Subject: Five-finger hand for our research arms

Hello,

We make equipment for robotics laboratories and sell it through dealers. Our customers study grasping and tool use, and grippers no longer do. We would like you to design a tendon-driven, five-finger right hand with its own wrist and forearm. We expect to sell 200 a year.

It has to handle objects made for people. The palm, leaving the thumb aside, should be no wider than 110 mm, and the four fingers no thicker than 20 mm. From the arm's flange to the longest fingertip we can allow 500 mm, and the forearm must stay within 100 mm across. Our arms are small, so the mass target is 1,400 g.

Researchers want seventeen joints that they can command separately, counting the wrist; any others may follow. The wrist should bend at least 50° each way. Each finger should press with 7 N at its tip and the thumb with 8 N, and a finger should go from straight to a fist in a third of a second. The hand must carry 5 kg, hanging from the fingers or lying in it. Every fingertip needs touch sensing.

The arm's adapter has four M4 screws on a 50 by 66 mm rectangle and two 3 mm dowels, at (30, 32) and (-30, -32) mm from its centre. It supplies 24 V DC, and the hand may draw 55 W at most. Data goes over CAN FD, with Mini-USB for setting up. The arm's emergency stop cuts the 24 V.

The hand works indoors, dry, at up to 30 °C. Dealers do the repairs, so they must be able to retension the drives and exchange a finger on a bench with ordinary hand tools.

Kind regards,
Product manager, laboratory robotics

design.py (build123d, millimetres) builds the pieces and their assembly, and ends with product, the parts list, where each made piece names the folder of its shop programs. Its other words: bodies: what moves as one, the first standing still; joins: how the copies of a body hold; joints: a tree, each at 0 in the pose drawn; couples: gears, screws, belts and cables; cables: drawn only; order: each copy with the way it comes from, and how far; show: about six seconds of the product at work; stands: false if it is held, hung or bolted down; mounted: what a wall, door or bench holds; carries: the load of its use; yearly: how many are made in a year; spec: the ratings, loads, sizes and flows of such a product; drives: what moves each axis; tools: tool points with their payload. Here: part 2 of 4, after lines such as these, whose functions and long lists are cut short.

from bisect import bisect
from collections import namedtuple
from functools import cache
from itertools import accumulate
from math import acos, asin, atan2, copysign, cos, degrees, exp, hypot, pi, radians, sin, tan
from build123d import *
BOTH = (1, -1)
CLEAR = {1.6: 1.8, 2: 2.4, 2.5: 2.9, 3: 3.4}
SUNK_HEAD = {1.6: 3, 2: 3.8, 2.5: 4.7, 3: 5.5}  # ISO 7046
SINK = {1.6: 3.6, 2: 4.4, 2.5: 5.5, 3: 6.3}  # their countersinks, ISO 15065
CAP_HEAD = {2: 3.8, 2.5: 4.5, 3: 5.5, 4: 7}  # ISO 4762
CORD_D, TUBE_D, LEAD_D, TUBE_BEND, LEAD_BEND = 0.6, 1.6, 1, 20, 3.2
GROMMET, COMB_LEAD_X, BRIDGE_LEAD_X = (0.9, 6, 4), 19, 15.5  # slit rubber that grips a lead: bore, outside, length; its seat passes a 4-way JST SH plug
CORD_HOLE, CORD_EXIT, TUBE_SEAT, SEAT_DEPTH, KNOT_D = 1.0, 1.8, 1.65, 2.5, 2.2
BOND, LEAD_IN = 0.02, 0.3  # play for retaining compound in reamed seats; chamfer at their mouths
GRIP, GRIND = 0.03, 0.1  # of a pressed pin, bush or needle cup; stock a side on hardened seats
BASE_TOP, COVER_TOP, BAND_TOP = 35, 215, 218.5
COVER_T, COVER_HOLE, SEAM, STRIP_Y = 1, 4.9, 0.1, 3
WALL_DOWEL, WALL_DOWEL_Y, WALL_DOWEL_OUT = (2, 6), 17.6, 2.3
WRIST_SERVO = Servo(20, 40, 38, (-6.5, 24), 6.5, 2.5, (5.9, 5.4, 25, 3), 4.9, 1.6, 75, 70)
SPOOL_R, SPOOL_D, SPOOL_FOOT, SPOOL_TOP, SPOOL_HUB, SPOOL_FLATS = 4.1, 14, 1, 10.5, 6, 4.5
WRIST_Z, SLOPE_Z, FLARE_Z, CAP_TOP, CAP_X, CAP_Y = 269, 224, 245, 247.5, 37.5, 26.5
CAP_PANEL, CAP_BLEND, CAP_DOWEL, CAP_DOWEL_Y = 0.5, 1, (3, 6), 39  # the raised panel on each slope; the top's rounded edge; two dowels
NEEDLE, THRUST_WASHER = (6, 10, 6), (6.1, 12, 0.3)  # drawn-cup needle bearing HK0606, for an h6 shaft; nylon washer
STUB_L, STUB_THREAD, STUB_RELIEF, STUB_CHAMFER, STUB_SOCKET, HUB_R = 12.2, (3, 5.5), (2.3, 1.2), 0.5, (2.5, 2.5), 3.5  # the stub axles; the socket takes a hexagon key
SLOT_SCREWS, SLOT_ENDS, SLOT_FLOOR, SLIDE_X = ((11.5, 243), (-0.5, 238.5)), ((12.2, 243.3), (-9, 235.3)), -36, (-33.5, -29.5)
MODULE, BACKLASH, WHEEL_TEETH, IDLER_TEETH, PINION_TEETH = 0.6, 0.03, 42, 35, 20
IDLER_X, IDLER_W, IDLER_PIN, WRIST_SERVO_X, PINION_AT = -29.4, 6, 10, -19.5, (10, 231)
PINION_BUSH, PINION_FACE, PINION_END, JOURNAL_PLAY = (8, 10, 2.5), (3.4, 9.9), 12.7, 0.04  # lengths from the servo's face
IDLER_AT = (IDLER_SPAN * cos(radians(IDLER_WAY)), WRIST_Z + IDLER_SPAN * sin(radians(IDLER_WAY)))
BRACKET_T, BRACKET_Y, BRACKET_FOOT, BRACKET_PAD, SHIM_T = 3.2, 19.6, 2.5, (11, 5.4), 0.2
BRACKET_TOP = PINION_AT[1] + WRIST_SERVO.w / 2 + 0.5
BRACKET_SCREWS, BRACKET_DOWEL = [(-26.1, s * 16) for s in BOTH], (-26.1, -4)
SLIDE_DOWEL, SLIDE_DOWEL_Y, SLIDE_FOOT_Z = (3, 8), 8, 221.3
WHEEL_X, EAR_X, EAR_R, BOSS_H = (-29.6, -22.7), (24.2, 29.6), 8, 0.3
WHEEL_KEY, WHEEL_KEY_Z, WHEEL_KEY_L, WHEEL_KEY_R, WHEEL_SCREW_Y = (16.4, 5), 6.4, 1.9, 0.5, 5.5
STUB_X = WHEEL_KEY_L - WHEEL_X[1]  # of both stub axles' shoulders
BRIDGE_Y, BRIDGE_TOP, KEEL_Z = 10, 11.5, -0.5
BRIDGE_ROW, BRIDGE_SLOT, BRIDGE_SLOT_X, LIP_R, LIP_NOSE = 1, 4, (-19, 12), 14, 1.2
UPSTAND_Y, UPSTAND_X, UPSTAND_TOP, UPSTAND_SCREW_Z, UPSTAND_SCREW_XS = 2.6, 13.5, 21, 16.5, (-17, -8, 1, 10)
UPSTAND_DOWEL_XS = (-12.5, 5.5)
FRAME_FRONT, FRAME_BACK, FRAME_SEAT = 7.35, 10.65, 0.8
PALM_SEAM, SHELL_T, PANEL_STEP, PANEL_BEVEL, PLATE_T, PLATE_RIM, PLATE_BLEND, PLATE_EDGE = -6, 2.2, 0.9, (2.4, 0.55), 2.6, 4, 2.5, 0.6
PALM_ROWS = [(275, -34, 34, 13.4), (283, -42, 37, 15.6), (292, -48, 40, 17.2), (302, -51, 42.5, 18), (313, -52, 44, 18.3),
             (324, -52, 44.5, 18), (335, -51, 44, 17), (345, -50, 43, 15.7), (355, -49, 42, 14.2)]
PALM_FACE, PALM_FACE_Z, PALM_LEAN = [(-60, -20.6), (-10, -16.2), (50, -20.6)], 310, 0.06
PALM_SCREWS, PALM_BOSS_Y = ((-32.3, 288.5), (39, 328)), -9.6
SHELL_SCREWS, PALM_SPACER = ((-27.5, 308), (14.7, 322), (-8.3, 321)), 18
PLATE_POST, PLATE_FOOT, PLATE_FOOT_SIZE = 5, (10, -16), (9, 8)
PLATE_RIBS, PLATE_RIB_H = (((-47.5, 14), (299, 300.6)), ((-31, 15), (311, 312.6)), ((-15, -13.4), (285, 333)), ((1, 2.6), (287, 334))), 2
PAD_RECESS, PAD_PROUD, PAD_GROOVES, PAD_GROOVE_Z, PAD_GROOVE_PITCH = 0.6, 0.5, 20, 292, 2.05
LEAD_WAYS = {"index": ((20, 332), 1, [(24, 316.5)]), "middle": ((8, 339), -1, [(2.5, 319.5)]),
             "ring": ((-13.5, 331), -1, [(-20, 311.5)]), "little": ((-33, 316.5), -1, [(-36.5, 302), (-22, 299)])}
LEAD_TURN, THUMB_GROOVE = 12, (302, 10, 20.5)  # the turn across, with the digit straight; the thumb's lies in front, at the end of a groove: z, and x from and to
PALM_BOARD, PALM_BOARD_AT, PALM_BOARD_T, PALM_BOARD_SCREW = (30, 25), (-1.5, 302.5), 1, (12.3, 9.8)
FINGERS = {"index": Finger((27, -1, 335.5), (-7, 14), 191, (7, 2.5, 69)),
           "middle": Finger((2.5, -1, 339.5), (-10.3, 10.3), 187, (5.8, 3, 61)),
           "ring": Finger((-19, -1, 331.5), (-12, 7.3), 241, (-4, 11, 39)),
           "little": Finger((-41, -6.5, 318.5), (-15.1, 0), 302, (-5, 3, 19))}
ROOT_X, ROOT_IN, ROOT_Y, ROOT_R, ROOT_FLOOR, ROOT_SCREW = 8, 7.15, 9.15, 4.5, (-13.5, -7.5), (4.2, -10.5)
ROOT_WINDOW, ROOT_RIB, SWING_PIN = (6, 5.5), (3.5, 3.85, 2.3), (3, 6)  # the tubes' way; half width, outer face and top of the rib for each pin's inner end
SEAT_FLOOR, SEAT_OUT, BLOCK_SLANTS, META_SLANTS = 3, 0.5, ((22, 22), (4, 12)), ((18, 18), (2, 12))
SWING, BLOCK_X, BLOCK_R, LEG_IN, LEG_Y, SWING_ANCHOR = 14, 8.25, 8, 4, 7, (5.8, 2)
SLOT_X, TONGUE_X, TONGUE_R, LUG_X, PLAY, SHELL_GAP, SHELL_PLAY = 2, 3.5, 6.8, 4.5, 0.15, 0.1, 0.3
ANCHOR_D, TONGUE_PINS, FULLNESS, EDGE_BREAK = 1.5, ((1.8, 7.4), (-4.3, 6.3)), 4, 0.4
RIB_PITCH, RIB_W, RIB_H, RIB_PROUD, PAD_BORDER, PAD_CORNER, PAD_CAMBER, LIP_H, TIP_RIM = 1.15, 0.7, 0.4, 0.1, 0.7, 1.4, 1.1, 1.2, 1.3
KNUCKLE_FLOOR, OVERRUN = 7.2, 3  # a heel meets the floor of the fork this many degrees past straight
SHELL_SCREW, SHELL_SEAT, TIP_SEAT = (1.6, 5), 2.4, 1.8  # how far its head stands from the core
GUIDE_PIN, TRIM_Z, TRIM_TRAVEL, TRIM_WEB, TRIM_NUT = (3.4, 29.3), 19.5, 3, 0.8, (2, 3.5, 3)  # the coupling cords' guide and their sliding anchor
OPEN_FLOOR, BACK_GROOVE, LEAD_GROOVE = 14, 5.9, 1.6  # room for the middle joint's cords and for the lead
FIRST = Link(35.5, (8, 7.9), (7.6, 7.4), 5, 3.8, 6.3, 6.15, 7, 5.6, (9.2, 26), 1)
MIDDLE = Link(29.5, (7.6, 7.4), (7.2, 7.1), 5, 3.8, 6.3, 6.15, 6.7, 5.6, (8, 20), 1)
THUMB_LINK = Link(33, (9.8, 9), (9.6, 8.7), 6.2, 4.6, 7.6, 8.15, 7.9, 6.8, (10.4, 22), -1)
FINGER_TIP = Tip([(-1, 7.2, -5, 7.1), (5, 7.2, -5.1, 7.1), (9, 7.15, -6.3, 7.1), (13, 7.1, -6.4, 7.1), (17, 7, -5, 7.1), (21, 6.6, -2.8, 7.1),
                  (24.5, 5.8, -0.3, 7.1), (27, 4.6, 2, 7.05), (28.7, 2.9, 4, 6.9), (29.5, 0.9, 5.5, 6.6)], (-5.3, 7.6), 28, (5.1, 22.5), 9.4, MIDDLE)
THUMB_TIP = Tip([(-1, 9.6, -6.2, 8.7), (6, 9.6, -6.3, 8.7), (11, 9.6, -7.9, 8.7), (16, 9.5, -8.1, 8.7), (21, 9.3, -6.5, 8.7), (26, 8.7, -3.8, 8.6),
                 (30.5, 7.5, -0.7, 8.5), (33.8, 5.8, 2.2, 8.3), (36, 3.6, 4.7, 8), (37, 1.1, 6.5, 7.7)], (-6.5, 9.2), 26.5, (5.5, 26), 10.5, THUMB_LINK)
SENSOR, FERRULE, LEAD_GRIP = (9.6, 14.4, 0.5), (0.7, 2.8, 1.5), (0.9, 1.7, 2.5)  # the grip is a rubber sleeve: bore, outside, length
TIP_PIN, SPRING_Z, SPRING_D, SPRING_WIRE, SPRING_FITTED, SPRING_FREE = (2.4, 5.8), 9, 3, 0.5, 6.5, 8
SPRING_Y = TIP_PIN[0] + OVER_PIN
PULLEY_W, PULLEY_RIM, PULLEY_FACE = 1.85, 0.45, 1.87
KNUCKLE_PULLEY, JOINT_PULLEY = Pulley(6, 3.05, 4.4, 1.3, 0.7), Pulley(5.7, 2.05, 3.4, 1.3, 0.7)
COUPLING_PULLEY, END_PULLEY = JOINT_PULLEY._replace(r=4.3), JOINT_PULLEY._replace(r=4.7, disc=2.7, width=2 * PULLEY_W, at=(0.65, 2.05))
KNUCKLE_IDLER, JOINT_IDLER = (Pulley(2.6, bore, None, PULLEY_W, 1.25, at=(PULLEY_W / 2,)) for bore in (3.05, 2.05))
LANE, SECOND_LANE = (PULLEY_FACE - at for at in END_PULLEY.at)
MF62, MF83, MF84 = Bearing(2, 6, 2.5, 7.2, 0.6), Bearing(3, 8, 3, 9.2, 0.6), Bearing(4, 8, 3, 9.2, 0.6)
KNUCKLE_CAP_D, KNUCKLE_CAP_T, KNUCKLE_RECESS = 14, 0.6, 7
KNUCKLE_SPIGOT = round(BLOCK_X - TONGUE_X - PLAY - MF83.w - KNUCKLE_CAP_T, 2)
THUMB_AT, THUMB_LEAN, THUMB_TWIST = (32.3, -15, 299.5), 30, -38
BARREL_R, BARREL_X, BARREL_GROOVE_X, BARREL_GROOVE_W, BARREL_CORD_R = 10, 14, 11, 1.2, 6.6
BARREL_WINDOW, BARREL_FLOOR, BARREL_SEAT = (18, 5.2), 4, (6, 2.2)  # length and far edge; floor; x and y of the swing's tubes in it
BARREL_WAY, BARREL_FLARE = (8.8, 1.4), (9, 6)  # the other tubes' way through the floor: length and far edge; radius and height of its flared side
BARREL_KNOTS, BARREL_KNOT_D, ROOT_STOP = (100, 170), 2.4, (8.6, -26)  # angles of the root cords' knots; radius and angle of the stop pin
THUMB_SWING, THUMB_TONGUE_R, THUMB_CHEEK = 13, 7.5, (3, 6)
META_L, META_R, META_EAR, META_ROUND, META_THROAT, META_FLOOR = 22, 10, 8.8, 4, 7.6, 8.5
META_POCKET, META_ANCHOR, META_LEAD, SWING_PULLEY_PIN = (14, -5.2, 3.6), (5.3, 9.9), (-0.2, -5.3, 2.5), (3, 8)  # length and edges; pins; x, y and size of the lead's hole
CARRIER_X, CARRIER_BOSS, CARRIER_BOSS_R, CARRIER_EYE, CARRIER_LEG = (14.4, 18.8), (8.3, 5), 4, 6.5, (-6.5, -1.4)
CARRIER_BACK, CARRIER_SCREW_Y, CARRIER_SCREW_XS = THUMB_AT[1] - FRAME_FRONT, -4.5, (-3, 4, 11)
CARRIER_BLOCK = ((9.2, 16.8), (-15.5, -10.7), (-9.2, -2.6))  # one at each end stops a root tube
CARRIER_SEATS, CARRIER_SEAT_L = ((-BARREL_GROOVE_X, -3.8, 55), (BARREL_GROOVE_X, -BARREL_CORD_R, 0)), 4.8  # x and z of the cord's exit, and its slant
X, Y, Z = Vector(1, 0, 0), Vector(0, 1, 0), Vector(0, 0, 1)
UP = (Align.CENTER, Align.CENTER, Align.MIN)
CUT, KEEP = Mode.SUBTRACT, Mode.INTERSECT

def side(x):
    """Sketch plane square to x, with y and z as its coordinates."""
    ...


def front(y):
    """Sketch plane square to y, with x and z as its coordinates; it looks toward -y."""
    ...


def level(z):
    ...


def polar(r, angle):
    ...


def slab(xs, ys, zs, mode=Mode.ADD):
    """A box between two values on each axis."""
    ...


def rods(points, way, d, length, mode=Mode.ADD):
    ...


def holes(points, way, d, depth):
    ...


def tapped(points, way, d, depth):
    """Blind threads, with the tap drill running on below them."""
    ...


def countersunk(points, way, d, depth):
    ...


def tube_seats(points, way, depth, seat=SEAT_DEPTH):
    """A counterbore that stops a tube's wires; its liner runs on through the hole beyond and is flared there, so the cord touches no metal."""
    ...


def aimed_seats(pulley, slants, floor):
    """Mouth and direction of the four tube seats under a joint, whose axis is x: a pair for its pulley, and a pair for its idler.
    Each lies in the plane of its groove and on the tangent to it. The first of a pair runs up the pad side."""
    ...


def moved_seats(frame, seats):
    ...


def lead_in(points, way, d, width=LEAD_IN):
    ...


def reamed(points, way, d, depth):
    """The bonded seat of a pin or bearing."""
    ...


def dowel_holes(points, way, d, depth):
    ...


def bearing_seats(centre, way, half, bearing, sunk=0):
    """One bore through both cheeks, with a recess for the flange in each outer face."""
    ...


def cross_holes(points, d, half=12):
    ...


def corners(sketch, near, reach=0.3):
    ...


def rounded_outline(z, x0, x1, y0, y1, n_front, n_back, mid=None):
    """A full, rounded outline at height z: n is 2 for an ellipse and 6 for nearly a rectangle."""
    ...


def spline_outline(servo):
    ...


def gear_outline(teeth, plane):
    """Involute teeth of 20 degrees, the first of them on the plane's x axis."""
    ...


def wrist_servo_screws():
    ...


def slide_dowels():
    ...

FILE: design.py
def make_servo_bracket():
    """Stands dowelled on the top plate, on its shim; it holds the wrist servo, the pinion's inner bush and the idler's slide"""
    face = WRIST_SERVO_X - BRACKET_T
    with BuildPart() as part:
        slab((face, WRIST_SERVO_X), (-BRACKET_Y, BRACKET_Y), (BAND_TOP + SHIM_T, BRACKET_TOP))
        fillet(part.edges().filter_by(Axis.X).group_by(Axis.Z)[-1], 2.5)  # the outermost tubes pass here
        for half, height in ((BRACKET_Y, BRACKET_FOOT), BRACKET_PAD):
            slab((SLIDE_X[1], face), (-half, half), (BAND_TOP + SHIM_T, BAND_TOP + height))
        holes([(face, *PINION_AT)], X, PINION_BUSH[1], BRACKET_T)
        lead_in([(face, *PINION_AT)], X, PINION_BUSH[1])
        countersunk(wrist_servo_screws(), X, 2.5, BRACKET_T)
        countersunk([(x, y, BAND_TOP + BRACKET_FOOT) for x, y in BRACKET_SCREWS], -Z, 2.5, BRACKET_FOOT)
        dowel_holes([(*BRACKET_DOWEL, BAND_TOP)], Z, CAP_DOWEL[0], CAP_DOWEL[1] / 2 + 0.3)
        dowel_holes(slide_dowels(), X, SLIDE_DOWEL[0], SLIDE_DOWEL[1] / 2 + 0.3)
        tapped([(SLIDE_X[1], 0, SLIDE_FOOT_Z)], X, 2, 4.5)
    return part.part


def make_mesh_shim():
    """Picked from 0.1 to 0.3 at assembly, it lifts the whole drive until the idler meshes with the wheel with 0.03 of backlash"""
    with BuildPart() as part:
        slab((SLIDE_X[1], WRIST_SERVO_X), (-BRACKET_Y, BRACKET_Y), (BAND_TOP, BAND_TOP + SHIM_T))
        holes([(x, y, BAND_TOP) for x, y in (*BRACKET_SCREWS, BRACKET_DOWEL)], Z, CLEAR[3], SHIM_T)
    return part.part


def make_idler_slide():
    """Carries the idler's pin and the pinion's outer bush. Dowelled to the bracket, it can't slip; two screws tie its head to the cap"""
    thick, half = SLIDE_X[1] - SLIDE_X[0], BRACKET_PAD[0]
    with BuildPart() as part:
        with BuildSketch(side(SLIDE_X[0])):
            Polygon((-half, BAND_TOP + SHIM_T), (half, BAND_TOP + SHIM_T), PINION_AT, SLOT_SCREWS[0], IDLER_AT, SLOT_SCREWS[1], (-half, SLIDE_FOOT_Z + 3), align=None)
            SlotCenterPoint(sum(map(Vector, SLOT_SCREWS), Vector()) / 2, SLOT_SCREWS[0], 6.4)
            for centre, r in ((IDLER_AT, 4.8), (PINION_AT, 7)):
                with Locations(centre):
                    Circle(r)
            offset(amount=2.1, kind=Kind.INTERSECTION)
            offset(amount=-2.1)
        extrude(amount=thick, dir=X)
        cross_holes(SLOT_SCREWS, 4, CAP_X)
        for centre, d in ((IDLER_AT, NEEDLE[0] - GRIP), (PINION_AT, PINION_BUSH[1])):
            holes([(SLIDE_X[1], *centre)], -X, d, thick)
            lead_in([(SLIDE_X[1], *centre)], -X, d)
        dowel_holes(slide_dowels(), -X, SLIDE_DOWEL[0], thick)
        countersunk([(SLIDE_X[0], 0, SLIDE_FOOT_Z)], X, 2, thick)
    return part.part


def make_pinion():
    """Runs in a bush at each end, so the servo's spline gives it torque and bears no side load"""
    with BuildPart() as part:
        extrude(gear_outline(PINION_TEETH, level(PINION_FACE[0])), PINION_FACE[1] - PINION_FACE[0], Z)
        rods([(0, 0, SPOOL_FOOT)], Z, PINION_BUSH[0] - JOURNAL_PLAY, PINION_END - SPOOL_FOOT)
        with BuildSketch():
            Polygon(*spline_outline(WRIST_SERVO), align=None)
        extrude(amount=PINION_END, mode=CUT)
    return part.part


def make_idler_gear():
    """Runs between the slide and the comb, and reaches up to the wheel under the comb's hood"""
    with BuildPart() as part:
        extrude(gear_outline(IDLER_TEETH, Plane.XY), IDLER_W, Z)
        Hole(NEEDLE[1] / 2)
    return part.part


def wheel_screws(x):
    return [(x, s * WHEEL_SCREW_Y, WHEEL_KEY_Z) for s in BOTH]


def wheel_key(depth, play, mode):
    """The bridge's end reaches into the wheel and carries its torque"""
    with BuildSketch(side(WHEEL_X[1])) as key:
        with Locations((0, WHEEL_KEY_Z)):
            SlotOverall(*(size - play for size in WHEEL_KEY))
        Circle(HUB_R - play / 2)
        Rectangle(2 * HUB_R - play, WHEEL_KEY_Z, align=(Align.CENTER, Align.MIN))
        fillet(corners(key, [(s * HUB_R, WHEEL_KEY_Z - WHEEL_KEY[1] / 2) for s in BOTH]), 1.6 + play / 2)
    return extrude(key.sketch, -depth, mode=mode)


def make_wrist_wheel():
    with BuildPart() as part:
        extrude(gear_outline(WHEEL_TEETH, side(WHEEL_X[0])), WHEEL_X[1] - WHEEL_X[0], X)
        reamed([(WHEEL_X[0], 0, 0)], X, NEEDLE[0], WHEEL_X[1] - WHEEL_X[0])
        countersunk(wheel_screws(WHEEL_X[0]), X, 2.5, WHEEL_X[1] - WHEEL_X[0])
        pocket = wheel_key(WHEEL_KEY_L + WHEEL_KEY_R, 0, Mode.PRIVATE)
        add(pocket.fillet(WHEEL_KEY_R, pocket.faces().sort_by(Axis.X)[0].edges()), mode=CUT)  # rounded against cracks in the quench
    return part.part


def make_wrist_bridge():
    """The tubes pass unbroken through its slot, which opens like a trumpet: they touch a lip only toward the ends of the range, and bend to 12 mm at the tightest."""
    end, gap = -BRIDGE_SLOT_X[0], BRIDGE_SLOT / 2
    with BuildPart() as part:
        with BuildSketch(side(-end)) as lips:
            with Locations([(s * (gap + LIP_R), BRIDGE_TOP) for s in BOTH]):
                Circle(LIP_R)
            with Locations((0, BRIDGE_TOP)):
                Rectangle(2 * BRIDGE_Y, LIP_R, align=(Align.CENTER, Align.MAX), mode=KEEP)
            fillet(lips.vertices().group_by(Axis.Y)[0], LIP_NOSE)
        extrude(amount=2 * end, dir=X)
        for s, outer in zip(BOTH, (EAR_X[1], WHEEL_X[1])):  # on the thumb's side its lower edges meet the stop block just beyond the range
            slab((s * end, outer), (-BRIDGE_Y, BRIDGE_Y), (KEEL_Z, BRIDGE_TOP))
            rods([(s * end, 0, 0)], X * s, 2 * HUB_R + 0.4, abs(outer) - end)  # a hub for the stub axle's thread
        slab((BRIDGE_SLOT_X[1], end), (-BRIDGE_Y, BRIDGE_Y), (BRIDGE_TOP - GROMMET[2], BRIDGE_TOP))
        rods([(EAR_X[0], 0, 0)], X, 2 * EAR_R, EAR_X[1] - EAR_X[0])
        reamed([(EAR_X[1], 0, 0)], -X, NEEDLE[0], EAR_X[1] - STUB_X)
        slab((WHEEL_X[1], UPSTAND_X), (UPSTAND_Y, FRAME_FRONT), (BRIDGE_TOP, UPSTAND_TOP))
        holes([(x, UPSTAND_Y, UPSTAND_SCREW_Z) for x in UPSTAND_SCREW_XS], Y, 2.5, FRAME_FRONT - UPSTAND_Y)
        dowel_holes([(x, FRAME_FRONT, UPSTAND_SCREW_Z) for x in UPSTAND_DOWEL_XS], -Y, WALL_DOWEL[0], FRAME_FRONT - UPSTAND_Y)
        holes([(BRIDGE_LEAD_X, 0, BRIDGE_TOP)], -Z, GROMMET[1], BRIDGE_TOP + 1)
        wheel_key(WHEEL_KEY_L, 0.04, Mode.ADD)
        for s in BOTH:
            holes([(s * STUB_X, 0, 0)], X * -s, STUB_THREAD[0], STUB_X - end)
        tapped(wheel_screws(WHEEL_X[1] - WHEEL_KEY_L), X, 2.5, 4.2)
    return part.part


# ---------------------------------------------------------------- palm
THUMB_MOUNT = Pos(THUMB_AT) * Rot(0, 90 + THUMB_LEAN, 0) * Rot(90, 0, 0)  # x down the barrel, z out of the palm


def on_mount(x, y):
    """A point of the thumb's carrier, as x and z of the palm."""
    p = (THUMB_MOUNT * Pos(x, y)).position
    return p.X, p.Z


def root_screws():
    return [(f.at[0] + s * ROOT_SCREW[0], f.at[1] + ROOT_Y + FRAME_BACK - FRAME_FRONT - FRAME_SEAT, f.at[2] + ROOT_SCREW[1]) for f in FINGERS.values() for s in BOTH]


def frame_screws():
    """Into the bridge, then into the thumb's carrier."""
    points = [(x, WRIST_Z + UPSTAND_SCREW_Z) for x in UPSTAND_SCREW_XS] + [on_mount(x, CARRIER_SCREW_Y) for x in CARRIER_SCREW_XS]
    return [(x, FRAME_BACK, z) for x, z in points]


def frame_dowels():
    return [(x, FRAME_BACK, WRIST_Z + UPSTAND_SCREW_Z) for x in UPSTAND_DOWEL_XS]


def palm_board_screws():
    return [(PALM_BOARD_AT[0] + s * PALM_BOARD_SCREW[0], FRAME_BACK, PALM_BOARD_AT[1] - s * PALM_BOARD_SCREW[1]) for s in BOTH]


def frame_grommets():
    return [(corners[-1][0], FRAME_BACK, corners[-1][1]) for _, _, corners in LEAD_WAYS.values()]


def make_palm_frame():
    """Carries the four finger roots in pockets, the thumb and the palm board"""
    foot, thick = WRIST_Z + BRIDGE_TOP, FRAME_BACK - FRAME_FRONT
    little = FINGERS["little"].at
    step_x, step_y = little[0] + ROOT_X + 2.5, little[1] + ROOT_Y - FRAME_SEAT
    tops = {name: f.at[2] + ROOT_FLOOR[1] + 1 for name, f in FINGERS.items()}
    with BuildPart() as part:
        with BuildSketch(front(FRAME_BACK)) as plan:
            Polygon((-21.5, foot), (20, foot), on_mount(14.5, -0.8), on_mount(-7, -0.8), (34, 319), (34, tops["index"]), (14, tops["index"]), (14, tops["middle"]),
                    (-8, tops["middle"]), (-8, tops["ring"]), (step_x - 2.5, tops["ring"]), (step_x - 2.5, 297), (-21.5, 293), align=None)
            with Locations(PALM_BOARD_AT), BuildSketch(mode=CUT):
                with Locations(PALM_BOARD_AT):
                    RectangleRounded(PALM_BOARD[0] - 2, PALM_BOARD[1] - 2, 2.1)
                with Locations([(x, z) for x, _, z in palm_board_screws()]):
                    RectangleRounded(5, 5, 2, mode=CUT)
        extrude(amount=thick, dir=-Y)
        with BuildSketch(front(step_y)):
            Polygon((-47.7, tops["little"]), (-47.7, 303), (-44, 298), (step_x, 297), (step_x, tops["little"]), align=None)
        extrude(amount=thick, dir=Y)
        slab((step_x - 2.5, step_x), (step_y, FRAME_FRONT), (297, tops["little"]))
        for x, y, z in (f.at for f in FINGERS.values()):
            with BuildSketch(front(y + ROOT_Y)):
                with Locations((x, z + ROOT_FLOOR[0] - 2.2)):
                    RectangleRounded(2 * ROOT_X + 0.1, 20, 2.1, align=(Align.CENTER, Align.MIN))
            extrude(amount=FRAME_SEAT, mode=CUT)
        countersunk(root_screws(), -Y, 2, thick)
        countersunk(frame_screws(), -Y, 2.5, thick)
        dowel_holes(frame_dowels(), -Y, WALL_DOWEL[0], thick)
        holes(palm_board_screws(), -Y, 2, thick)
        holes([(x, FRAME_BACK, z) for x, z in SHELL_SCREWS], -Y, CLEAR[2], thick)
        holes(frame_grommets(), -Y, GROMMET[1], thick)
        z, x0, x1 = THUMB_GROOVE
        with BuildSketch(front(FRAME_FRONT + LEAD_GROOVE)):
            SlotCenterPoint(((x0 + x1) / 2, z), (x1, z), LEAD_GROOVE)
        extrude(amount=LEAD_GROOVE, mode=CUT)
    return part.part


def make_palm_board():
    with BuildPart() as part:
        with BuildSketch():
            RectangleRounded(*PALM_BOARD, 1)
        extrude(amount=PALM_BOARD_T)
        holes([(s * PALM_BOARD_SCREW[0], -s * PALM_BOARD_SCREW[1], 0) for s in BOTH], Z, 2.2, PALM_BOARD_T)
    return part.part


@cache
def palm_skin(depth=0):
    """The palm's outer form, or what lies that deep under its back."""
    rim = 0.7 * depth
    return Solid.make_loft([rounded_outline(z, x0 + rim, x1 - rim, -24 + rim, back - depth, 6, 3.5, PALM_SEAM) for z, x0, x1, back in PALM_ROWS])


@cache
def behind_palm_face(depth=0):
    """All that lies deeper than this behind the palm's hollow front face."""
    low = WRIST_Z - PALM_FACE_Z
    with BuildPart() as part:
        with BuildSketch(Plane(origin=(0, depth + PALM_LEAN * low, WRIST_Z))):
            with BuildLine():
                ThreePointArc(*PALM_FACE)
                Polyline(PALM_FACE[2], (PALM_FACE[2][0], 40), (PALM_FACE[0][0], 40), PALM_FACE[0])
            make_face()
        extrude(amount=100, dir=(0, PALM_LEAN, 1))
    return part.part


def palm_face(x, z):
    return behind_palm_face().find_intersection_points(Axis((x, -40, z), Y))[0][0]


def palm_pad_outline(grow=0):
    with BuildSketch(front(0)) as plan:
        Polygon((-31.5, 290), (2, 289.5), (17, 311), (24.5, 334), (0, 334), (-22, 326), (-41.3, 314.5), (-38.5, 300), align=None)
        for point, radius in (((-31.5, 290), 5), ((2, 289.5), 13), ((17, 311), 70), ((24.5, 334), 4), ((0, 334), 55), ((-22, 326), 55), ((-41.3, 314.5), 7), ((-38.5, 300), 20)):
            fillet(corners(plan, [point]), radius)
        if grow:
            offset(amount=grow)
    return plan.sketch


def make_palm_plate():
    """Its scalloped edge covers the four swing pivots. Three spacers and the thumb's carrier take its load to the frame."""
    with BuildPart() as part:
        add(palm_skin())
        add(behind_palm_face(), mode=KEEP)
        fillet(part.faces().filter_by(GeomType.EXTRUSION)[0].edges().sort_by(Axis.X)[0], PLATE_BLEND)  # the heel of the hand
        add(palm_skin(PLATE_RIM) & behind_palm_face(PLATE_T), mode=CUT)
        with BuildSketch(front(0), mode=Mode.PRIVATE) as ribs:
            for (x0, x1), (z0, z1) in PLATE_RIBS:
                Polygon((x0, z0), (x1, z0), (x1, z1), (x0, z1), align=None)
        add((extrude(ribs.sketch, 25, -Y, mode=Mode.PRIVATE) & behind_palm_face(1)) - behind_palm_face(PLATE_T + PLATE_RIB_H))
        with BuildSketch(front(PALM_SEAM - SEAM)) as plan:
            with BuildLine():
                Polyline((-47, 310), (-55, 310), (-55, 282.6), (7.3, 282.6), (32.3, 325.5), (46, 317), (46, 334.7), (38, 334.7))
                Spline((38, 334.7), (35, 335.8), (31.5, 339.3), (26.5, 341), (22.5, 340.3), (18, 339.3), (12, 340.8), (7.5, 344), (2.5, 346), (-2.5, 344),
                       (-7.5, 338.2), (-13.5, 336.3), (-20, 336.4), (-24.5, 334), (-29.5, 326.5), (-35, 322.8), (-41, 322.2), (-45.5, 318.5), (-46.4, 313), (-47, 310))
            make_face()
            fillet(corners(plan, [(7.3, 282.6)]), 9)
            fillet(corners(plan, [(32.3, 325.5)]), 2.5)
        extrude(amount=20, dir=-Y, mode=KEEP)
        face = part.faces().filter_by(GeomType.EXTRUSION).sort_by(lambda f: f.bounding_box().min.Y)[0]
        fillet(face.edges().sort_by(SortBy.LENGTH)[-1], PLATE_EDGE)  # the scallops
        with BuildSketch(Plane(THUMB_MOUNT).offset(0.4)):  # a lip beside the thumb's barrel
            with Locations((0, -BARREL_R - 0.4)):
                Rectangle(2 * BARREL_X, 4, align=(Align.CENTER, Align.MAX))
        extrude(amount=1.1)
        for x, z in PALM_SCREWS:
            rods([(x, PALM_BOSS_Y, z)], -Y, 7.6, PALM_BOSS_Y - palm_face(x, z).Y - 1)
            holes([palm_face(x, z) + Y * 0.3], -Y, SINK[3], 2)
            holes([(x, PALM_BOSS_Y, z)], Y, 7.2, 5)
            countersunk([palm_face(x, z) + Y * 0.3], Y, 3, 12)
        for x, z in SHELL_SCREWS:
            rods([(x, FRAME_FRONT - PALM_SPACER, z)], -Y, PLATE_POST, FRAME_FRONT - PALM_SPACER - palm_face(x, z).Y - 1)
        with BuildSketch(Plane(THUMB_MOUNT).offset(CARRIER_BLOCK[2][1])):  # its foot on the carrier
            with Locations(PLATE_FOOT):
                RectangleRounded(*PLATE_FOOT_SIZE, 1.5)
        add(extrude(amount=10, mode=Mode.PRIVATE) & behind_palm_face(1))
        x, y, z = FINGERS["little"].at
        slab((x - ROOT_X - 0.3, x + ROOT_X + 0.3), (y - ROOT_Y - 0.25, 0), (z + ROOT_FLOOR[0] - 0.3, z + ROOT_R + 0.3), CUT)  # room for the little finger's root
        add(extrude(palm_pad_outline(0.1), 25, -Y, mode=Mode.PRIVATE) - behind_palm_face(PAD_RECESS), mode=CUT)
    return part.part


def make_palm_pad():
    with BuildPart() as part:
        extrude(palm_pad_outline(), 25, -Y)
        add(behind_palm_face(-PAD_PROUD), mode=KEEP)
        add(behind_palm_face(PAD_RECESS), mode=CUT)
        with BuildSketch(front(0)) as grooves:
            with Locations([(0, PAD_GROOVE_Z + k * PAD_GROOVE_PITCH) for k in range(PAD_GROOVES)]):
                Rectangle(100, 0.6)
        add(extrude(grooves.sketch & palm_pad_outline(-1.5), 25, -Y, mode=Mode.PRIVATE) - behind_palm_face(-0.05), mode=CUT)
        holes([(PALM_SCREWS[0][0], 0, PALM_SCREWS[0][1])], -Y, SINK[3] + 0.2, 25)
    return part.part

def make_back_shell():
    """Domed, with a raised panel between two sweeping bevels."""
    with BuildPart() as part:
        add(palm_skin())
        with BuildSketch(front(25), mode=Mode.PRIVATE) as beside_panel:
            for crease, edge in ((((-56, 307.3), (-27, 311), (2, 321), (30.5, 338.5), (48, 354)), 360), (((-56, 296), (-25, 296.3), (2, 295), (35, 290), (48, 287)), 270)):
                with BuildLine():
                    Spline(*crease)
                    Polyline(crease[-1], (crease[-1][0], edge), (crease[0][0], edge), crease[0])
                make_face()
        add(extrude(beside_panel.sketch, 35, -Y, mode=Mode.PRIVATE) - palm_skin(PANEL_STEP), mode=CUT)
        panel = part.faces().sort_by(SortBy.AREA)[-1]
        chamfer(panel.edges().sort_by(SortBy.LENGTH)[-2:], *PANEL_BEVEL, reference=panel)
        add(palm_skin(SHELL_T), mode=CUT)
        for x, z in PALM_SCREWS:
            add(Solid.make_cylinder(3.4, 30, Plane((x, PALM_BOSS_Y, z), z_dir=Y)) & palm_skin(PANEL_STEP + 0.5), mode=Mode.ADD)
        for x, z in SHELL_SCREWS:
            add(Solid.make_cylinder(2.8, 12, Plane((x, FRAME_BACK, z), z_dir=Y)) & palm_skin(PANEL_STEP + 0.5))
        with BuildSketch(front(PALM_SEAM)):
            Rectangle(200, 800)
            with Locations(PALM_SCREWS):
                Circle(3.4, mode=CUT)
        extrude(amount=25, mode=CUT)
        with BuildSketch(front(25)):
            with BuildLine():
                Polyline((-56, 326), (-56, 283.5), (-22, 283.5), (-20, 277), (22, 277), on_mount(14, 3), on_mount(-13, 3), (48, 312), (48, 330))
                Spline((48, 330), (42, 340), (38, 347), (32, 351.7), (20, 352.6), (2, 351.5), (-12, 349.4), (-27, 345), (-41.5, 339), (-50, 332.5), (-56, 326))
            make_face()
        extrude(amount=40, dir=-Y, mode=KEEP)
        with BuildSketch(side(30)):
            Polygon((-10, 335), (PALM_SEAM, 335), (7.5, 337), (9.5, 354), (-10, 354), align=None)
        extrude(amount=20, dir=X, mode=CUT)
        slab((-60, -35), (-10, 2.8), (310, 350), CUT)  # the little finger swings out here
        with BuildSketch(front(1)):  # and the thumb stands here
            Polygon(on_mount(25, -12), on_mount(25, 20), on_mount(-21.5, 20), on_mount(-21.5, -12), align=None)
        extrude(amount=12, dir=-Y, mode=CUT)
        holes([(x, PALM_BOSS_Y, z) for x, z in PALM_SCREWS], Y, 4, 5.5)
        holes([(x, FRAME_BACK, z) for x, z in SHELL_SCREWS], Y, 3, 4)
    return part.part


# ---------------------------------------------------------------- fingers: z runs to the tip, the pads face -y
def root_seats():
    return [(Vector(s * SWING_ANCHOR[0], 0, ROOT_FLOOR[0]), Z) for s in BOTH]


def block_seats():
    """For the knuckle's tubes, and for the middle joint's."""
    return [moved_seats(Pos(0, 0, SWING), pair) for pair in aimed_seats(KNUCKLE_PULLEY, BLOCK_SLANTS, KNUCKLE_FLOOR)]


def make_finger_root():
    """A fork for the two swing pins. The swing's tubes end in its floor, and the other four pass between the pins"""
    rib_x, rib_y, rib_top = ROOT_RIB
    with BuildPart() as part:
        with BuildSketch(front(ROOT_Y)):
            Polygon((-ROOT_X, ROOT_FLOOR[0]), (ROOT_X, ROOT_FLOOR[0]), (ROOT_X, ROOT_FLOOR[1]), polar(ROOT_R, 23), polar(ROOT_R, 157), (-ROOT_X, ROOT_FLOOR[1]), align=None)
            Circle(ROOT_R)
        extrude(amount=2 * ROOT_Y)
        slab((-ROOT_X, ROOT_X), (-ROOT_IN, ROOT_IN), (ROOT_FLOOR[1], ROOT_R), CUT)
        for s in BOTH:
            slab((-rib_x, rib_x), (s * ROOT_WINDOW[1] / 2, s * rib_y), (ROOT_FLOOR[1], rib_top))
        with BuildSketch(level(ROOT_FLOOR[0])):
            RectangleRounded(*ROOT_WINDOW, 1.6)
        extrude(amount=ROOT_FLOOR[1] - ROOT_FLOOR[0], mode=CUT)
        for s in BOTH:
            reamed([(0, s * ROOT_Y, 0)], Y * -s, SWING_PIN[0], ROOT_Y)
        for mouth, way in root_seats():
            tube_seats([mouth], way, ROOT_FLOOR[1] - ROOT_FLOOR[0])
            lead_in([(mouth.X, 0, ROOT_FLOOR[1])], -Z, CORD_HOLE, (CORD_EXIT - CORD_HOLE) / 2)
        tapped([(s * ROOT_SCREW[0], ROOT_Y, ROOT_SCREW[1]) for s in BOTH], -Y, 2, 4.5)
    return part.part


def make_knuckle_block():
    """Two legs on the swing pins, two round ears for the knuckle. Four tubes end in its floor, so the swing moves none of their cords."""
    floor = SWING - KNUCKLE_FLOOR
    under = floor - SEAT_FLOOR
    with BuildPart() as part:
        with BuildSketch(side(-BLOCK_X)):
            with Locations((0, SWING)):
                Circle(BLOCK_R)
                Rectangle(2 * LEG_Y, SWING + LEG_Y, align=(Align.CENTER, Align.MAX))
        extrude(amount=2 * BLOCK_X)
        chamfer(part.faces().filter_by(Axis.X).edges(), EDGE_BREAK)
        slab((-BLOCK_X, BLOCK_X), (-LEG_IN, LEG_IN), (-LEG_Y, under), CUT)
        with BuildSketch(front(BLOCK_R)):
            Circle(LEG_Y)
            Polygon(polar(LEG_Y, -15), (BLOCK_X, under), (BLOCK_X, SWING + BLOCK_R), (-BLOCK_X, SWING + BLOCK_R), (-BLOCK_X, under), polar(LEG_Y, 195), align=None)
        extrude(amount=2 * BLOCK_R, mode=KEEP)
        gap = TONGUE_X + PLAY
        slab((-gap, gap), (-BLOCK_R, BLOCK_R), (floor, SWING + BLOCK_R), CUT)
        for mouth, way in sum(block_seats(), []):
            tube_seats([mouth], way, SEAT_FLOOR + 1.5)
        bearing_seats((0, 0, 0), Y, LEG_Y, MF83)
        bearing_seats((0, 0, SWING), X, BLOCK_X, MF83, BLOCK_X - gap - MF83.w)
        for s in BOTH:
            holes([(s * BLOCK_X, 0, SWING)], X * -s, KNUCKLE_CAP_D, KNUCKLE_CAP_T)
        holes([(s * SWING_ANCHOR[0], -LEG_Y, SWING_ANCHOR[1]) for s in BOTH], Y, ANCHOR_D, 2 * LEG_Y)
    return part.part


def make_knuckle_cap():
    """Lies flush in the ear and holds the bearing's flange."""
    with BuildPart() as part:
        Cylinder(KNUCKLE_CAP_D / 2 - 0.05, KNUCKLE_CAP_T, align=UP)
        rods([(0, 0, 0)], -Z, MF83.flange + 0.15, KNUCKLE_SPIGOT)
        holes([(0, 0, 0)], -Z, KNUCKLE_RECESS, KNUCKLE_SPIGOT)
    return part.part


def neck(link):
    """Where the link's body ends and its fork's gap begins."""
    return link.length - link.throat


def lip(link):
    return link.pad[1] + 0.9


def ear_foot(link):
    return link.pad[1] + 0.1


def lip_profile(link):
    """Beyond the pad a lip stands up, and slopes down to the fork."""
    return (-link.ear, neck(link)), (-link.seat - LIP_H, lip(link)), (-link.seat - LIP_H, ear_foot(link))


def shell_screw(link):
    return 0, link.pad[0] + 3.5


def heel(r, y, floor):
    """A stop on the back of a round lug."""
    Polygon((0, 0), (0, -r), (y, (y * sin(radians(OVERRUN)) - floor) / cos(radians(OVERRUN))), (r, 0), align=None)


def anchor(link):
    return link.lug - 1.5, link.lug + 1.6


def guide_seat(play=0):
    """The first link's ears are wider at the back, where they hold the coupling cords' guide pin"""
    back, foot = FIRST.lug + play, ear_foot(FIRST) - play
    return Polygon((0, foot), (back, foot), (back, GUIDE_PIN[1] + 0.8 + play), (FIRST.ear + play, FIRST.length), (0, FIRST.length), align=None, mode=Mode.PRIVATE)


def link_core(link, tongue, stop=None):
    """A channel with lugs or a tongue at its near end and a fork at its far end; the shell hides it."""
    length, floor = link.length, 1 - link.seat
    with BuildPart() as part:
        with BuildSketch(side(-LUG_X)):
            Circle(TONGUE_R if tongue else link.lug)
            if stop:
                heel(TONGUE_R if tongue else link.lug, *stop)
            Polygon((link.lug, 0), (link.lug, neck(link)), *lip_profile(link), (-link.seat, ear_foot(link)), (-link.seat, 3), (-link.lug, 0), align=None)
        extrude(amount=2 * LUG_X)
        with BuildSketch(side(-link.fork)) as ears:
            with Locations((0, length)):
                Circle(link.ear)
            Polygon((link.ear, ear_foot(link)), (link.ear, length), (-link.ear, length), *lip_profile(link), align=None)
            fillet(corners(ears, lip_profile(link)[:1]), 1.6)
            if tongue:
                add(guide_seat())
        extrude(amount=2 * link.fork)
        slab((-SLOT_X, SLOT_X), (floor, 10), (0, length), CUT)
        with BuildSketch(front(10)):
            RectangleRounded(2 * SLOT_X, 2 * link.pad[0] - 1, 1.6)
            with Locations((0, length)):
                RectangleRounded(2 * SLOT_X, 2 * (length - lip(link)) - 1.6, 1.6)
                RectangleRounded(2 * (LUG_X + PLAY), 2 * (length - neck(link)), 1.6)
        extrude(amount=20, mode=CUT)
        reamed([(link.fork, 0, length)], -X, MF62.bore, 2 * link.fork)
        holes([(link.screwed * LUG_X, *shell_screw(link))], X * -link.screwed, SHELL_SCREW[0], LUG_X - SLOT_X)
        if tongue:
            with BuildSketch(front(0)):  # the bending cord runs out to its pulley here, under the pad
                with Locations((0, OPEN_FLOOR)):
                    RectangleRounded(2 * SLOT_X, length - OPEN_FLOOR, 1.6, align=(Align.CENTER, Align.MIN))
            extrude(amount=link.seat + 0.05, mode=CUT)
            for width, x in ((CLEAR[2], SLOT_X), (2 * TRIM_NUT[0] + 0.2, SLOT_X + TRIM_WEB)):
                with BuildSketch(side(x)):
                    with Locations((0, TRIM_Z)):
                        SlotCenterToCenter(TRIM_TRAVEL, width, rotation=90)
                extrude(amount=LUG_X, dir=X, mode=CUT)
            for s in BOTH:
                slab((s * TONGUE_X, s * LUG_X), (-10, 10), (-10, BLOCK_R + 0.5), CUT)
            reamed([(TONGUE_X, 0, 0)], -X, MF83.bore, 2 * TONGUE_X)
            cross_holes([*TONGUE_PINS, GUIDE_PIN], ANCHOR_D)
        else:
            bearing_seats((0, 0, 0), X, LUG_X, MF62)
            cross_holes([anchor(link)], ANCHOR_D)
    return part.part


def clear_of_ears(radius, lug):
    """A shell's near end: its back reaches the axis, and its sides give way to the ears of the link before it."""
    with BuildSketch(side(LUG_X - 0.1), side(-12 - LUG_X + 0.1)) as ears:
        Circle(radius)
    extrude(ears.sketch, 12, mode=CUT)
    cross_holes([(0, 0)], 2 * lug + 0.9)
    slab((-12, 12), (-12, 0), (-12, radius), CUT)
    slab((-12, 12), (0, 12), (-12, PLAY), CUT)


def screw_seat(at, way):
    """A shell's sunk screw, on the side that faces away"""
    holes([at], way, SINK[SHELL_SCREW[0]], 5)
    countersunk([at], -way, SHELL_SCREW[0], 3)


def link_shell(link, near, tongue=False):
    """Slides on from the back and covers both pin ends."""
    length, inner = link.length, link.fork + SHELL_GAP
    ends = ((-1, *link.start), (length + link.hood + 1, *link.end))
    with BuildPart() as part:
        add(Solid.make_loft([rounded_outline(z, -w, w, -d, d, FULLNESS, FULLNESS) for z, w, d in ends]))
        with BuildSketch(side(-12)):
            with Locations((0, length)):
                Circle(link.hood)
                with Locations((-link.ear - 0.9, 0)):
                    Rectangle(5, 20, align=(Align.MAX, Align.CENTER), mode=CUT)
            Polygon((12, -1), (12, length - PLAY), (-link.ear, length - PLAY), (-link.ear, neck(link)), (-link.seat, lip(link) + 0.9), (-link.seat, -1), align=None)
        extrude(amount=24, dir=X, mode=KEEP)
        slab((-LUG_X - SHELL_GAP, LUG_X + SHELL_GAP), (-12, link.lug + SHELL_GAP), (-12, length), CUT)
        with BuildSketch(side(-inner)) as room:
            with Locations((0, length)):
                Circle(link.ear + SHELL_GAP)
                with Locations((0, link.ear + SHELL_GAP)):
                    Rectangle(12, 2 * link.ear, align=(Align.MAX, Align.MAX))
            with Locations((link.ear + SHELL_GAP, ear_foot(link) - SHELL_GAP)):
                Rectangle(20, length - ear_foot(link) + SHELL_GAP, align=(Align.MAX, Align.MIN))
            if tongue:
                add(guide_seat(SHELL_GAP))
        extrude(amount=2 * inner, mode=CUT)
        slab((-LUG_X - SHELL_PLAY, LUG_X + SHELL_PLAY), (-12, 12), (length - PLAY, length + 12), CUT)
        holes([(-LUG_X - SHELL_PLAY, 0, length)], X, 2 * link.lug + 0.9, 2 * (LUG_X + SHELL_PLAY))
        if tongue:
            cross_holes([(0, 0)], 2 * near)
            slab((-12, 12), (-12, 0), (-12, near), CUT)
            slab((-12, 12), (0, 12), (-12, 5.5), CUT)
            slab((-SLOT_X, SLOT_X), (0, BACK_GROOVE), (TRIM_Z, length), CUT)
        else:
            clear_of_ears(near, link.lug)
        if link != THUMB_LINK:  # room for the middle joint's pulley
            holes([(-SLOT_X - 0.3, 0, length * tongue)], X, 2 * (JOINT_PULLEY.r + PULLEY_RIM + 0.3), 2 * SLOT_X + 0.6)
        screw_seat((link.screwed * (LUG_X + SHELL_SEAT), *shell_screw(link)), X * link.screwed)
    return part.part


def link_pad(link):
    """Crowned, with rounded corners; its ribs stand in a sunk field, inside a smooth border."""
    z0, z1 = link.pad
    half, crown = 0.89 * (link.start[0] + link.end[0]) / 2, (link.start[1] + link.end[1]) / 2 + 0.2
    field, count = 2 * (half - PAD_BORDER), int((z1 - z0 - 2 * PAD_BORDER) / RIB_PITCH) - 1
    with BuildPart() as part:
        with BuildSketch(level(z0)):
            with BuildLine():
                Polyline((-half, PAD_CAMBER - crown), (-half, -link.seat), (half, -link.seat), (half, PAD_CAMBER - crown))
                ThreePointArc((half, PAD_CAMBER - crown), (0, -crown), (-half, PAD_CAMBER - crown))
            make_face()
        body = extrude(amount=z1 - z0, dir=Z)
        fillet(part.edges().filter_by(Axis.Y), PAD_CORNER)
        middle = front(-link.seat - RIB_H).shift_origin((0, -link.seat - RIB_H, (z0 + z1) / 2))
        with BuildSketch(middle):
            Rectangle(field, (count + 1) * RIB_PITCH - RIB_W)
        add(extrude(amount=crown, mode=Mode.PRIVATE) - Pos(Y * (RIB_H - RIB_PROUD)) * body, mode=CUT)
        with BuildSketch(middle):
            with GridLocations(0, RIB_PITCH, 1, count):
                Rectangle(field, RIB_W)
        add(extrude(amount=crown, mode=Mode.PRIVATE) & Pos(Y * -RIB_PROUD) * body)
    return part.part


def pad_plane(tip):
    """The slanted face that carries sensor and pad: y runs to the fingertip, z out of the pad."""
    return Plane((0, *tip.seat), x_dir=X, z_dir=(0, *polar(1, 180 - tip.lean)))


def on_seat(tip, z):
    return tip.seat[0] + (z - tip.seat[1]) * tan(radians(tip.lean)), z


@cache
def tip_skin(rows):
    return Solid.make_loft([rounded_outline(z, -w, w, y0, y1, 2.7, FULLNESS - 1.2 * (z / rows[-1][0]) ** 2) for z, w, y0, y1 in rows])


def tip_screw(tip):
    return -0.2, tip.seat[1] + 4


def tip_lead(tip):
    return LEAD_GROOVE / 2 - SLOT_X, tip.seat[0] + 2.7


def tip_core(tip, sprung):
    lug, (half, end) = tip.link.lug, tip.core
    shoulder = tip.seat[1]
    with BuildPart() as part:
        with BuildSketch(side(-half)):
            Circle(lug)
            Polygon((lug, 0), (lug, end), on_seat(tip, end), on_seat(tip, shoulder + 0.6), (-lug, shoulder), (-lug, 0), align=None)
        extrude(amount=2 * half)
        for s in BOTH:
            slab((s * LUG_X, s * half), (-10, 10), (-10, shoulder + 0.6), CUT)
        with BuildSketch(front(10)):
            RectangleRounded(2 * SLOT_X, 2 * shoulder + 0.4, 1.6)
        extrude(amount=20, mode=CUT)
        bearing_seats((0, 0, 0), X, LUG_X, MF62)
        tapped([(tip.link.screwed * half, *tip_screw(tip))], X * -tip.link.screwed, SHELL_SCREW[0], 4)
        with BuildSketch(front(tip_lead(tip)[1] + LEAD_GROOVE / 2)):  # an open groove takes the lead to the sensor
            with Locations((tip_lead(tip)[0], 0)):
                SlotOverall(2 * end - 8, LEAD_GROOVE, rotation=90)
        extrude(amount=lug, mode=CUT)
        cross_holes([TIP_PIN if sprung else anchor(tip.link)], ANCHOR_D)
        if sprung:  # a pocket for the spring, its ferrule and the knot, in line with the cord; it is relieved at the spring's seat
            with BuildSketch(front(lug)):
                with Locations((SECOND_LANE, SPRING_Z)):
                    RectangleRounded(SPRING_D + 0.2, SPRING_FREE + FERRULE[2] + KNOT_D, 0.8, align=(Align.CENTER, Align.MIN))
                    SlotOverall(SPRING_D + 0.2 + LEAD_GROOVE, LEAD_GROOVE, align=(Align.CENTER, Align.MIN))
            extrude(amount=lug - SPRING_Y + SPRING_D / 2 + 0.05, mode=CUT)
            slab((SECOND_LANE - LEAD_GROOVE / 2, SECOND_LANE + LEAD_GROOVE / 2), (SPRING_Y - CORD_D, lug), (shoulder - 1, SPRING_Z + 1), CUT)
    return part.part


def tip_shell(tip):
    link, (half, end) = tip.link, tip.core
    with BuildPart() as part:
        add(tip_skin(tuple(tip.rows)))
        with BuildSketch(pad_plane(tip)):
            Rectangle(40, 100)
        extrude(amount=10, mode=CUT)
        back = (-12, link.lug + SHELL_GAP)
        slab((-LUG_X - SHELL_GAP, LUG_X + SHELL_GAP), back, (-12, end), CUT)
        slab((-half - SHELL_GAP, half + SHELL_GAP), back, (tip.seat[1] + 0.5, end + SHELL_GAP), CUT)
        clear_of_ears(link.hood + 0.25, link.lug)
        screw_seat((link.screwed * (half + TIP_SEAT), *tip_screw(tip)), X * link.screwed)
    return part.part


def tip_pad(tip):
    """A finely grooved dome with a smooth rim, and a pocket under it for the touch sensor."""
    skin = pad_plane(tip).to_local_coords(tip_skin(tuple(tip.rows)))
    length = (tip.rows[-1][0] - tip.seat[1]) / cos(radians(tip.lean))
    with BuildPart() as part:
        add(skin)
        slab((-15, 15), (0.1, 50), (0, 15), KEEP)
        with BuildSketch(level(TIP_RIM)):
            with Locations([(0, 2.5 + k) for k in range(int(length) - 4)]):
                Rectangle(30, 0.4)
        add(extrude(amount=10, mode=Mode.PRIVATE) - Pos(0, 0, -0.3) * skin, mode=CUT)
        with Locations((0, tip.sensor)):
            Box(SENSOR[0] + 0.2, SENSOR[1] + 0.2, SENSOR[2], align=UP, mode=CUT)
    return part.part


def make_first_link():
    return link_core(FIRST, tongue=True, stop=(5.4, KNUCKLE_FLOOR))


def make_middle_link():
    return link_core(MIDDLE, tongue=False)


def make_tip_link():
    return tip_core(FINGER_TIP, sprung=True)


def make_first_shell():
    return link_shell(FIRST, BLOCK_R + 0.3, tongue=True)


def make_middle_shell():
    return link_shell(MIDDLE, FIRST.hood + 0.25)


def make_tip_shell():
    return tip_shell(FINGER_TIP)


def make_first_pad():
    return link_pad(FIRST)


def make_middle_pad():
    return link_pad(MIDDLE)


def make_tip_pad():
    return tip_pad(FINGER_TIP)


def pulley(size):
    """Greased on its joint's pin; the sensor's lead runs beside it, over its hub"""
    with BuildPart() as part:
        rods([(0, 0, 0)], Z, 2 * (size.r + PULLEY_RIM), size.disc)
        if size.hub:
            rods([(0, 0, 0)], Z, size.hub, size.width)
        with BuildSketch(Plane.XZ):
            with Locations([(size.r - CORD_D / 2, at) for at in size.at]):
                Rectangle(2, size.groove, align=(Align.MIN, Align.CENTER))
        revolve(axis=Axis.Z, mode=CUT)
        holes([(0, 0, 0)], Z, size.bore, size.width)
    return part.part


def make_knuckle_pulley():
    return pulley(KNUCKLE_PULLEY)


def make_knuckle_idler():
    return pulley(KNUCKLE_IDLER)


def make_joint_pulley():
    return pulley(JOINT_PULLEY)


def make_joint_idler():
    return pulley(JOINT_IDLER)


def make_coupling_pulley():
    return pulley(COUPLING_PULLEY)


def make_end_pulley():
    return pulley(END_PULLEY)


def make_coupling_spring():
    """Keeps both coupling cords taut with 9 N; it lies in the straightening cord, so a load on the pad doesn't work it"""
    with BuildPart() as part:
        Cylinder(SPRING_D / 2, SPRING_FITTED, align=UP)
        Hole(SPRING_D / 2 - SPRING_WIRE)
    return part.part


# ---------------------------------------------------------------- thumb
def carrier_seats():
    """The mouth of each root tube's seat, and the way in."""
    ways = [Vector(0, *polar(1, slant)) for _, _, slant in CARRIER_SEATS]
    return [(Vector(x, CARRIER_BLOCK[1][1], z) - way * CARRIER_SEAT_L, way) for (x, z, _), way in zip(CARRIER_SEATS, ways)]


def barrel_seats():
    """The same for the swing's tubes, under the barrel's floor."""
    return [(Vector(s * BARREL_SEAT[0], BARREL_SEAT[1], 0), Z) for s in BOTH]


def make_thumb_carrier():
    """Holds the barrel at both ends. The root's two tubes end in its blocks, and the other six pass between them."""
    inner, outer = CARRIER_X
    gap, spine = -BARREL_R - 0.8, -14
    (near, far), block_y, block_z = CARRIER_BLOCK
    with BuildPart() as part:
        with BuildSketch(side(inner), side(-outer)):  # the barrel's stop pin runs between the outer boss and the leg
            Circle(CARRIER_EYE)
            with Locations((0, CARRIER_BOSS[1])):
                Rectangle(2 * CARRIER_BOSS[0], CARRIER_BOSS_R)
            with Locations([(s * CARRIER_BOSS[0], CARRIER_BOSS[1]) for s in BOTH]):
                Circle(CARRIER_BOSS_R)
            with Locations((0, CARRIER_BOSS[1] + 1.5)):
                Circle(2)
            Polygon((CARRIER_LEG[0], 0), (CARRIER_LEG[0], spine), (1, spine), (1, gap), (CARRIER_LEG[1], gap), (CARRIER_LEG[1], 0), align=None)
        extrude(amount=outer - inner)
        slab((-inner, inner), (CARRIER_LEG[0], 1), (spine, gap))  # the spine, its foot and the blocks
        slab((-6.5, inner), (-8, -1), (CARRIER_BACK, gap))
        with BuildSketch(level(block_z[0])) as plan:
            Polygon((near, block_y[0]), (far, block_y[0]), (far, CARRIER_LEG[0] + 1), (inner, CARRIER_LEG[0] + 1), (inner, block_y[1]), (near, block_y[1]), align=None)
            fillet(corners(plan, [(inner, block_y[1])]), 2.1)
            mirror(about=Plane.YZ)
        extrude(amount=block_z[1] - block_z[0], dir=Z)
        mouth, way = carrier_seats()[0]
        with BuildSketch(Plane(mouth, x_dir=X, z_dir=-way)):
            Rectangle(BARREL_X, 5.6)
        extrude(amount=3, mode=CUT)
        for mouth, way in carrier_seats():
            tube_seats([mouth], way, CARRIER_SEAT_L + 1)
        bearing_seats((0, 0, 0), X, outer, MF84, outer - inner - MF84.w)
        tapped([(x, CARRIER_SCREW_Y, CARRIER_BACK) for x in CARRIER_SCREW_XS], Z, 2.5, 5.5)
    return part.part


def barrel_knots():
    return [(s * BARREL_X, *polar(BARREL_CORD_R, 180 - angle)) for s, angle in zip((-1, 1), BARREL_KNOTS)]


def make_thumb_barrel():
    """The swing's tubes end in its floor and the other four pass through, so turning it moves none of their cords. Each end has a groove for one root cord."""
    slot, cheek = THUMB_CHEEK
    with BuildPart() as part:
        rods([(-BARREL_X, 0, 0)], X, 2 * BARREL_R, 2 * BARREL_X)
        rods([(-BARREL_X - BOSS_H, 0, 0)], X, 5.4, 2 * (BARREL_X + BOSS_H))
        with BuildSketch(*(side(s * BARREL_GROOVE_X - BARREL_GROOVE_W / 2) for s in BOTH)):
            Circle(BARREL_R)
            Circle(BARREL_CORD_R - CORD_D / 2, mode=CUT)
        extrude(amount=BARREL_GROOVE_W, mode=CUT)
        for s in BOTH:
            holes([(0, s * cheek, THUMB_SWING)], Y * s, 2 * META_R, BARREL_R)
        with BuildSketch(front(cheek)):
            with Locations((0, THUMB_SWING)):
                Circle(THUMB_TONGUE_R)
            x, z = polar(THUMB_TONGUE_R, 15)
            Polygon((-10, 2), (10, 2), (10, 6), (x, THUMB_SWING + z), (-x, THUMB_SWING + z), (-10, 6), align=None)
        extrude(amount=2 * cheek)
        slab((-12, 12), (-slot, slot), (BARREL_R + 0.3, 2 * THUMB_SWING), CUT)
        with BuildSketch(level(BARREL_FLOOR)):
            RectangleRounded(BARREL_WINDOW[0], 2 * slot, 1.6)
        extrude(amount=THUMB_SWING, mode=CUT)
        with BuildSketch():  # the window that the tubes sweep
            with Locations((0, BARREL_WINDOW[1])):
                RectangleRounded(BARREL_WINDOW[0], 2 * BARREL_R, 1.6, align=(Align.CENTER, Align.MAX))
        extrude(amount=-BARREL_R, mode=CUT)
        (length, far), (flare, top) = BARREL_WAY, BARREL_FLARE
        with BuildSketch(side(-length / 2)):
            with Locations((far, 0)):
                Rectangle(flare, top, align=(Align.MAX, Align.MIN))
            with Locations((-slot - flare, top)):
                Circle(flare, mode=CUT)
        extrude(amount=length, mode=CUT)
        for mouth, way in barrel_seats():
            tube_seats([mouth], way, BARREL_FLOOR)
        bearing_seats((0, 0, THUMB_SWING), Y, cheek, MF83)
        for s, knot in zip((-1, 1), barrel_knots()):
            reamed([(s * (BARREL_X + BOSS_H), 0, 0)], X * -s, MF84.bore, 4.9)
            holes([knot], X * -s, BARREL_KNOT_D, BARREL_X - BARREL_GROOVE_X + BARREL_KNOT_D / 2)  # the knot lies sunk across the groove
        holes([(-BARREL_X, *polar(*ROOT_STOP))], X, ANCHOR_D, 5)
    return part.part


META_END = Pos(0, 0, META_L) * Rot(0, 0, THUMB_TWIST)  # the knuckle's axis is turned to face the fingers


def meta_seats():
    """For the knuckle's tubes, and for the end joint's."""
    return [moved_seats(META_END, pair) for pair in aimed_seats(JOINT_PULLEY, META_SLANTS, META_THROAT)]


def meta_lead():
    return (META_END * Pos(*META_LEAD[:2], -META_THROAT)).position


def make_thumb_metacarpal():
    """Four tubes end in the web between its two forks, so the swing moves none of their cords."""
    gap, fork, end = LUG_X + PLAY, THUMB_CHEEK[1] + PLAY, Plane(META_END)
    with BuildPart() as part:
        with BuildSketch(Plane.XZ) as profile:
            with BuildLine():
                RadiusArc((0, -META_R), (META_R, 0), -META_R)
                Polyline((META_R, 0), (META_R, META_L + META_EAR), (0, META_L + META_EAR), (0, -META_R))
            make_face()
            fillet(corners(profile, [(META_R, META_L + META_EAR)]), META_ROUND)
        revolve(axis=Axis.Z)
        slab((-META_R, META_R), (-fork, fork), (-META_R, META_FLOOR), CUT)
        with BuildSketch(Plane(end.origin, x_dir=end.y_dir, z_dir=end.x_dir)):
            Rectangle(2 * META_R + 2, META_R, align=(Align.CENTER, Align.MIN))
            Circle(META_EAR, mode=CUT)
        extrude(amount=META_R + 1, both=True, mode=CUT)
        with BuildSketch(Plane(end.origin, x_dir=end.y_dir, z_dir=end.x_dir)):
            Rectangle(2 * META_R + 2, 2 * META_THROAT)
            Rectangle(2 * META_R + 2, META_R, align=(Align.CENTER, Align.MIN))
        extrude(amount=gap, both=True, mode=CUT)
        length, near, far = META_POCKET
        with BuildSketch(level(META_FLOOR)):
            with Locations((0, near)):
                RectangleRounded(length, far - near, 2.1, align=(Align.CENTER, Align.MIN))
        extrude(amount=META_L - META_THROAT - SEAT_FLOOR - META_FLOOR, mode=CUT)
        for mouth, way in sum(meta_seats(), []):
            tube_seats([mouth], way, SEAT_FLOOR + 1.5)
        holes([meta_lead()], -Z, META_LEAD[2], SEAT_FLOOR)
        holes([(0, -META_R, 0)], Y, MF83.bore + BOND, 2 * META_R)
        holes([(s * META_ANCHOR[0], -META_R, META_ANCHOR[1]) for s in BOTH], Y, ANCHOR_D, 2 * META_R)
        holes([end.origin - end.x_dir * META_R], end.x_dir, MF62.bore + BOND, 2 * META_R)
    return part.part


def make_thumb_link():
    return link_core(THUMB_LINK, tongue=False, stop=(6, META_THROAT))


def make_thumb_shell():
    return link_shell(THUMB_LINK, META_EAR + 0.3)


def make_thumb_pad():
    return link_pad(THUMB_LINK)


def make_thumb_tip_link():
    return tip_core(THUMB_TIP, sprung=False)


def make_thumb_tip_shell():
    return tip_shell(THUMB_TIP)


def make_thumb_tip_pad():
    return tip_pad(THUMB_TIP)


# ---------------------------------------------------------------- bought parts
def cross_recess(top, d):
    with BuildSketch(level(top)) as cross:
        Rectangle(d, d / 4.5)
        Rectangle(d / 4.5, d)
    extrude(cross.sketch, -0.45 * d, mode=CUT)


def sunk_screw(d, length):
    """ISO 7046, countersunk with a cross recess."""
    with BuildPart() as part:
        Cone(d / 2, SINK[d] / 2, (SINK[d] - d) / 2, align=(Align.CENTER, Align.CENTER, Align.MAX))
        rods([(0, 0, 0)], -Z, SUNK_HEAD[d], length, KEEP)
        rods([(0, 0, 0)], -Z, d, length)
        cross_recess(0, d)
    return part.part


def cap_screw(d, length):
    """ISO 4762."""
    with BuildPart() as part:
        Cylinder(CAP_HEAD[d] / 2, d, align=UP)
        chamfer(part.edges().sort_by(Axis.Z)[-1], d / 10)
        rods([(0, 0, 0)], -Z, d, length)
        with BuildSketch(level(d)):
            RegularPolygon((d - 0.5) / 2, 6, major_radius=False)
        extrude(amount=-0.55 * d, mode=CUT)
    return part.part


def pan_screw(d, length):
    """ISO 7045."""
    with BuildPart() as part:
        Cylinder(d, 0.8 * d, align=UP)
        fillet(part.edges().sort_by(Axis.Z)[-1], 0.4 * d)
        rods([(0, 0, 0)], -Z, d, length)
        cross_recess(0.8 * d, d)
    return part.part


def dowel(d, length):
    with BuildPart() as part:
        Cylinder(d / 2, length, align=UP)
        chamfer(part.edges().filter_by(GeomType.CIRCLE), d / 10)
    return part.part


def ring(bore, d, length, foot=0):
    with BuildPart() as part:
        rods([(0, 0, foot)], Z, d, length)
        holes([(0, 0, foot)], Z, bore, length)
    return part.part


def ball_track(size, play, mode):
    rods([(0, 0, play - 0.3 * size.w)], -Z, size.bore + 0.7 * (size.d - size.bore) + 2 * play, 0.4 * size.w + 2 * play, mode)
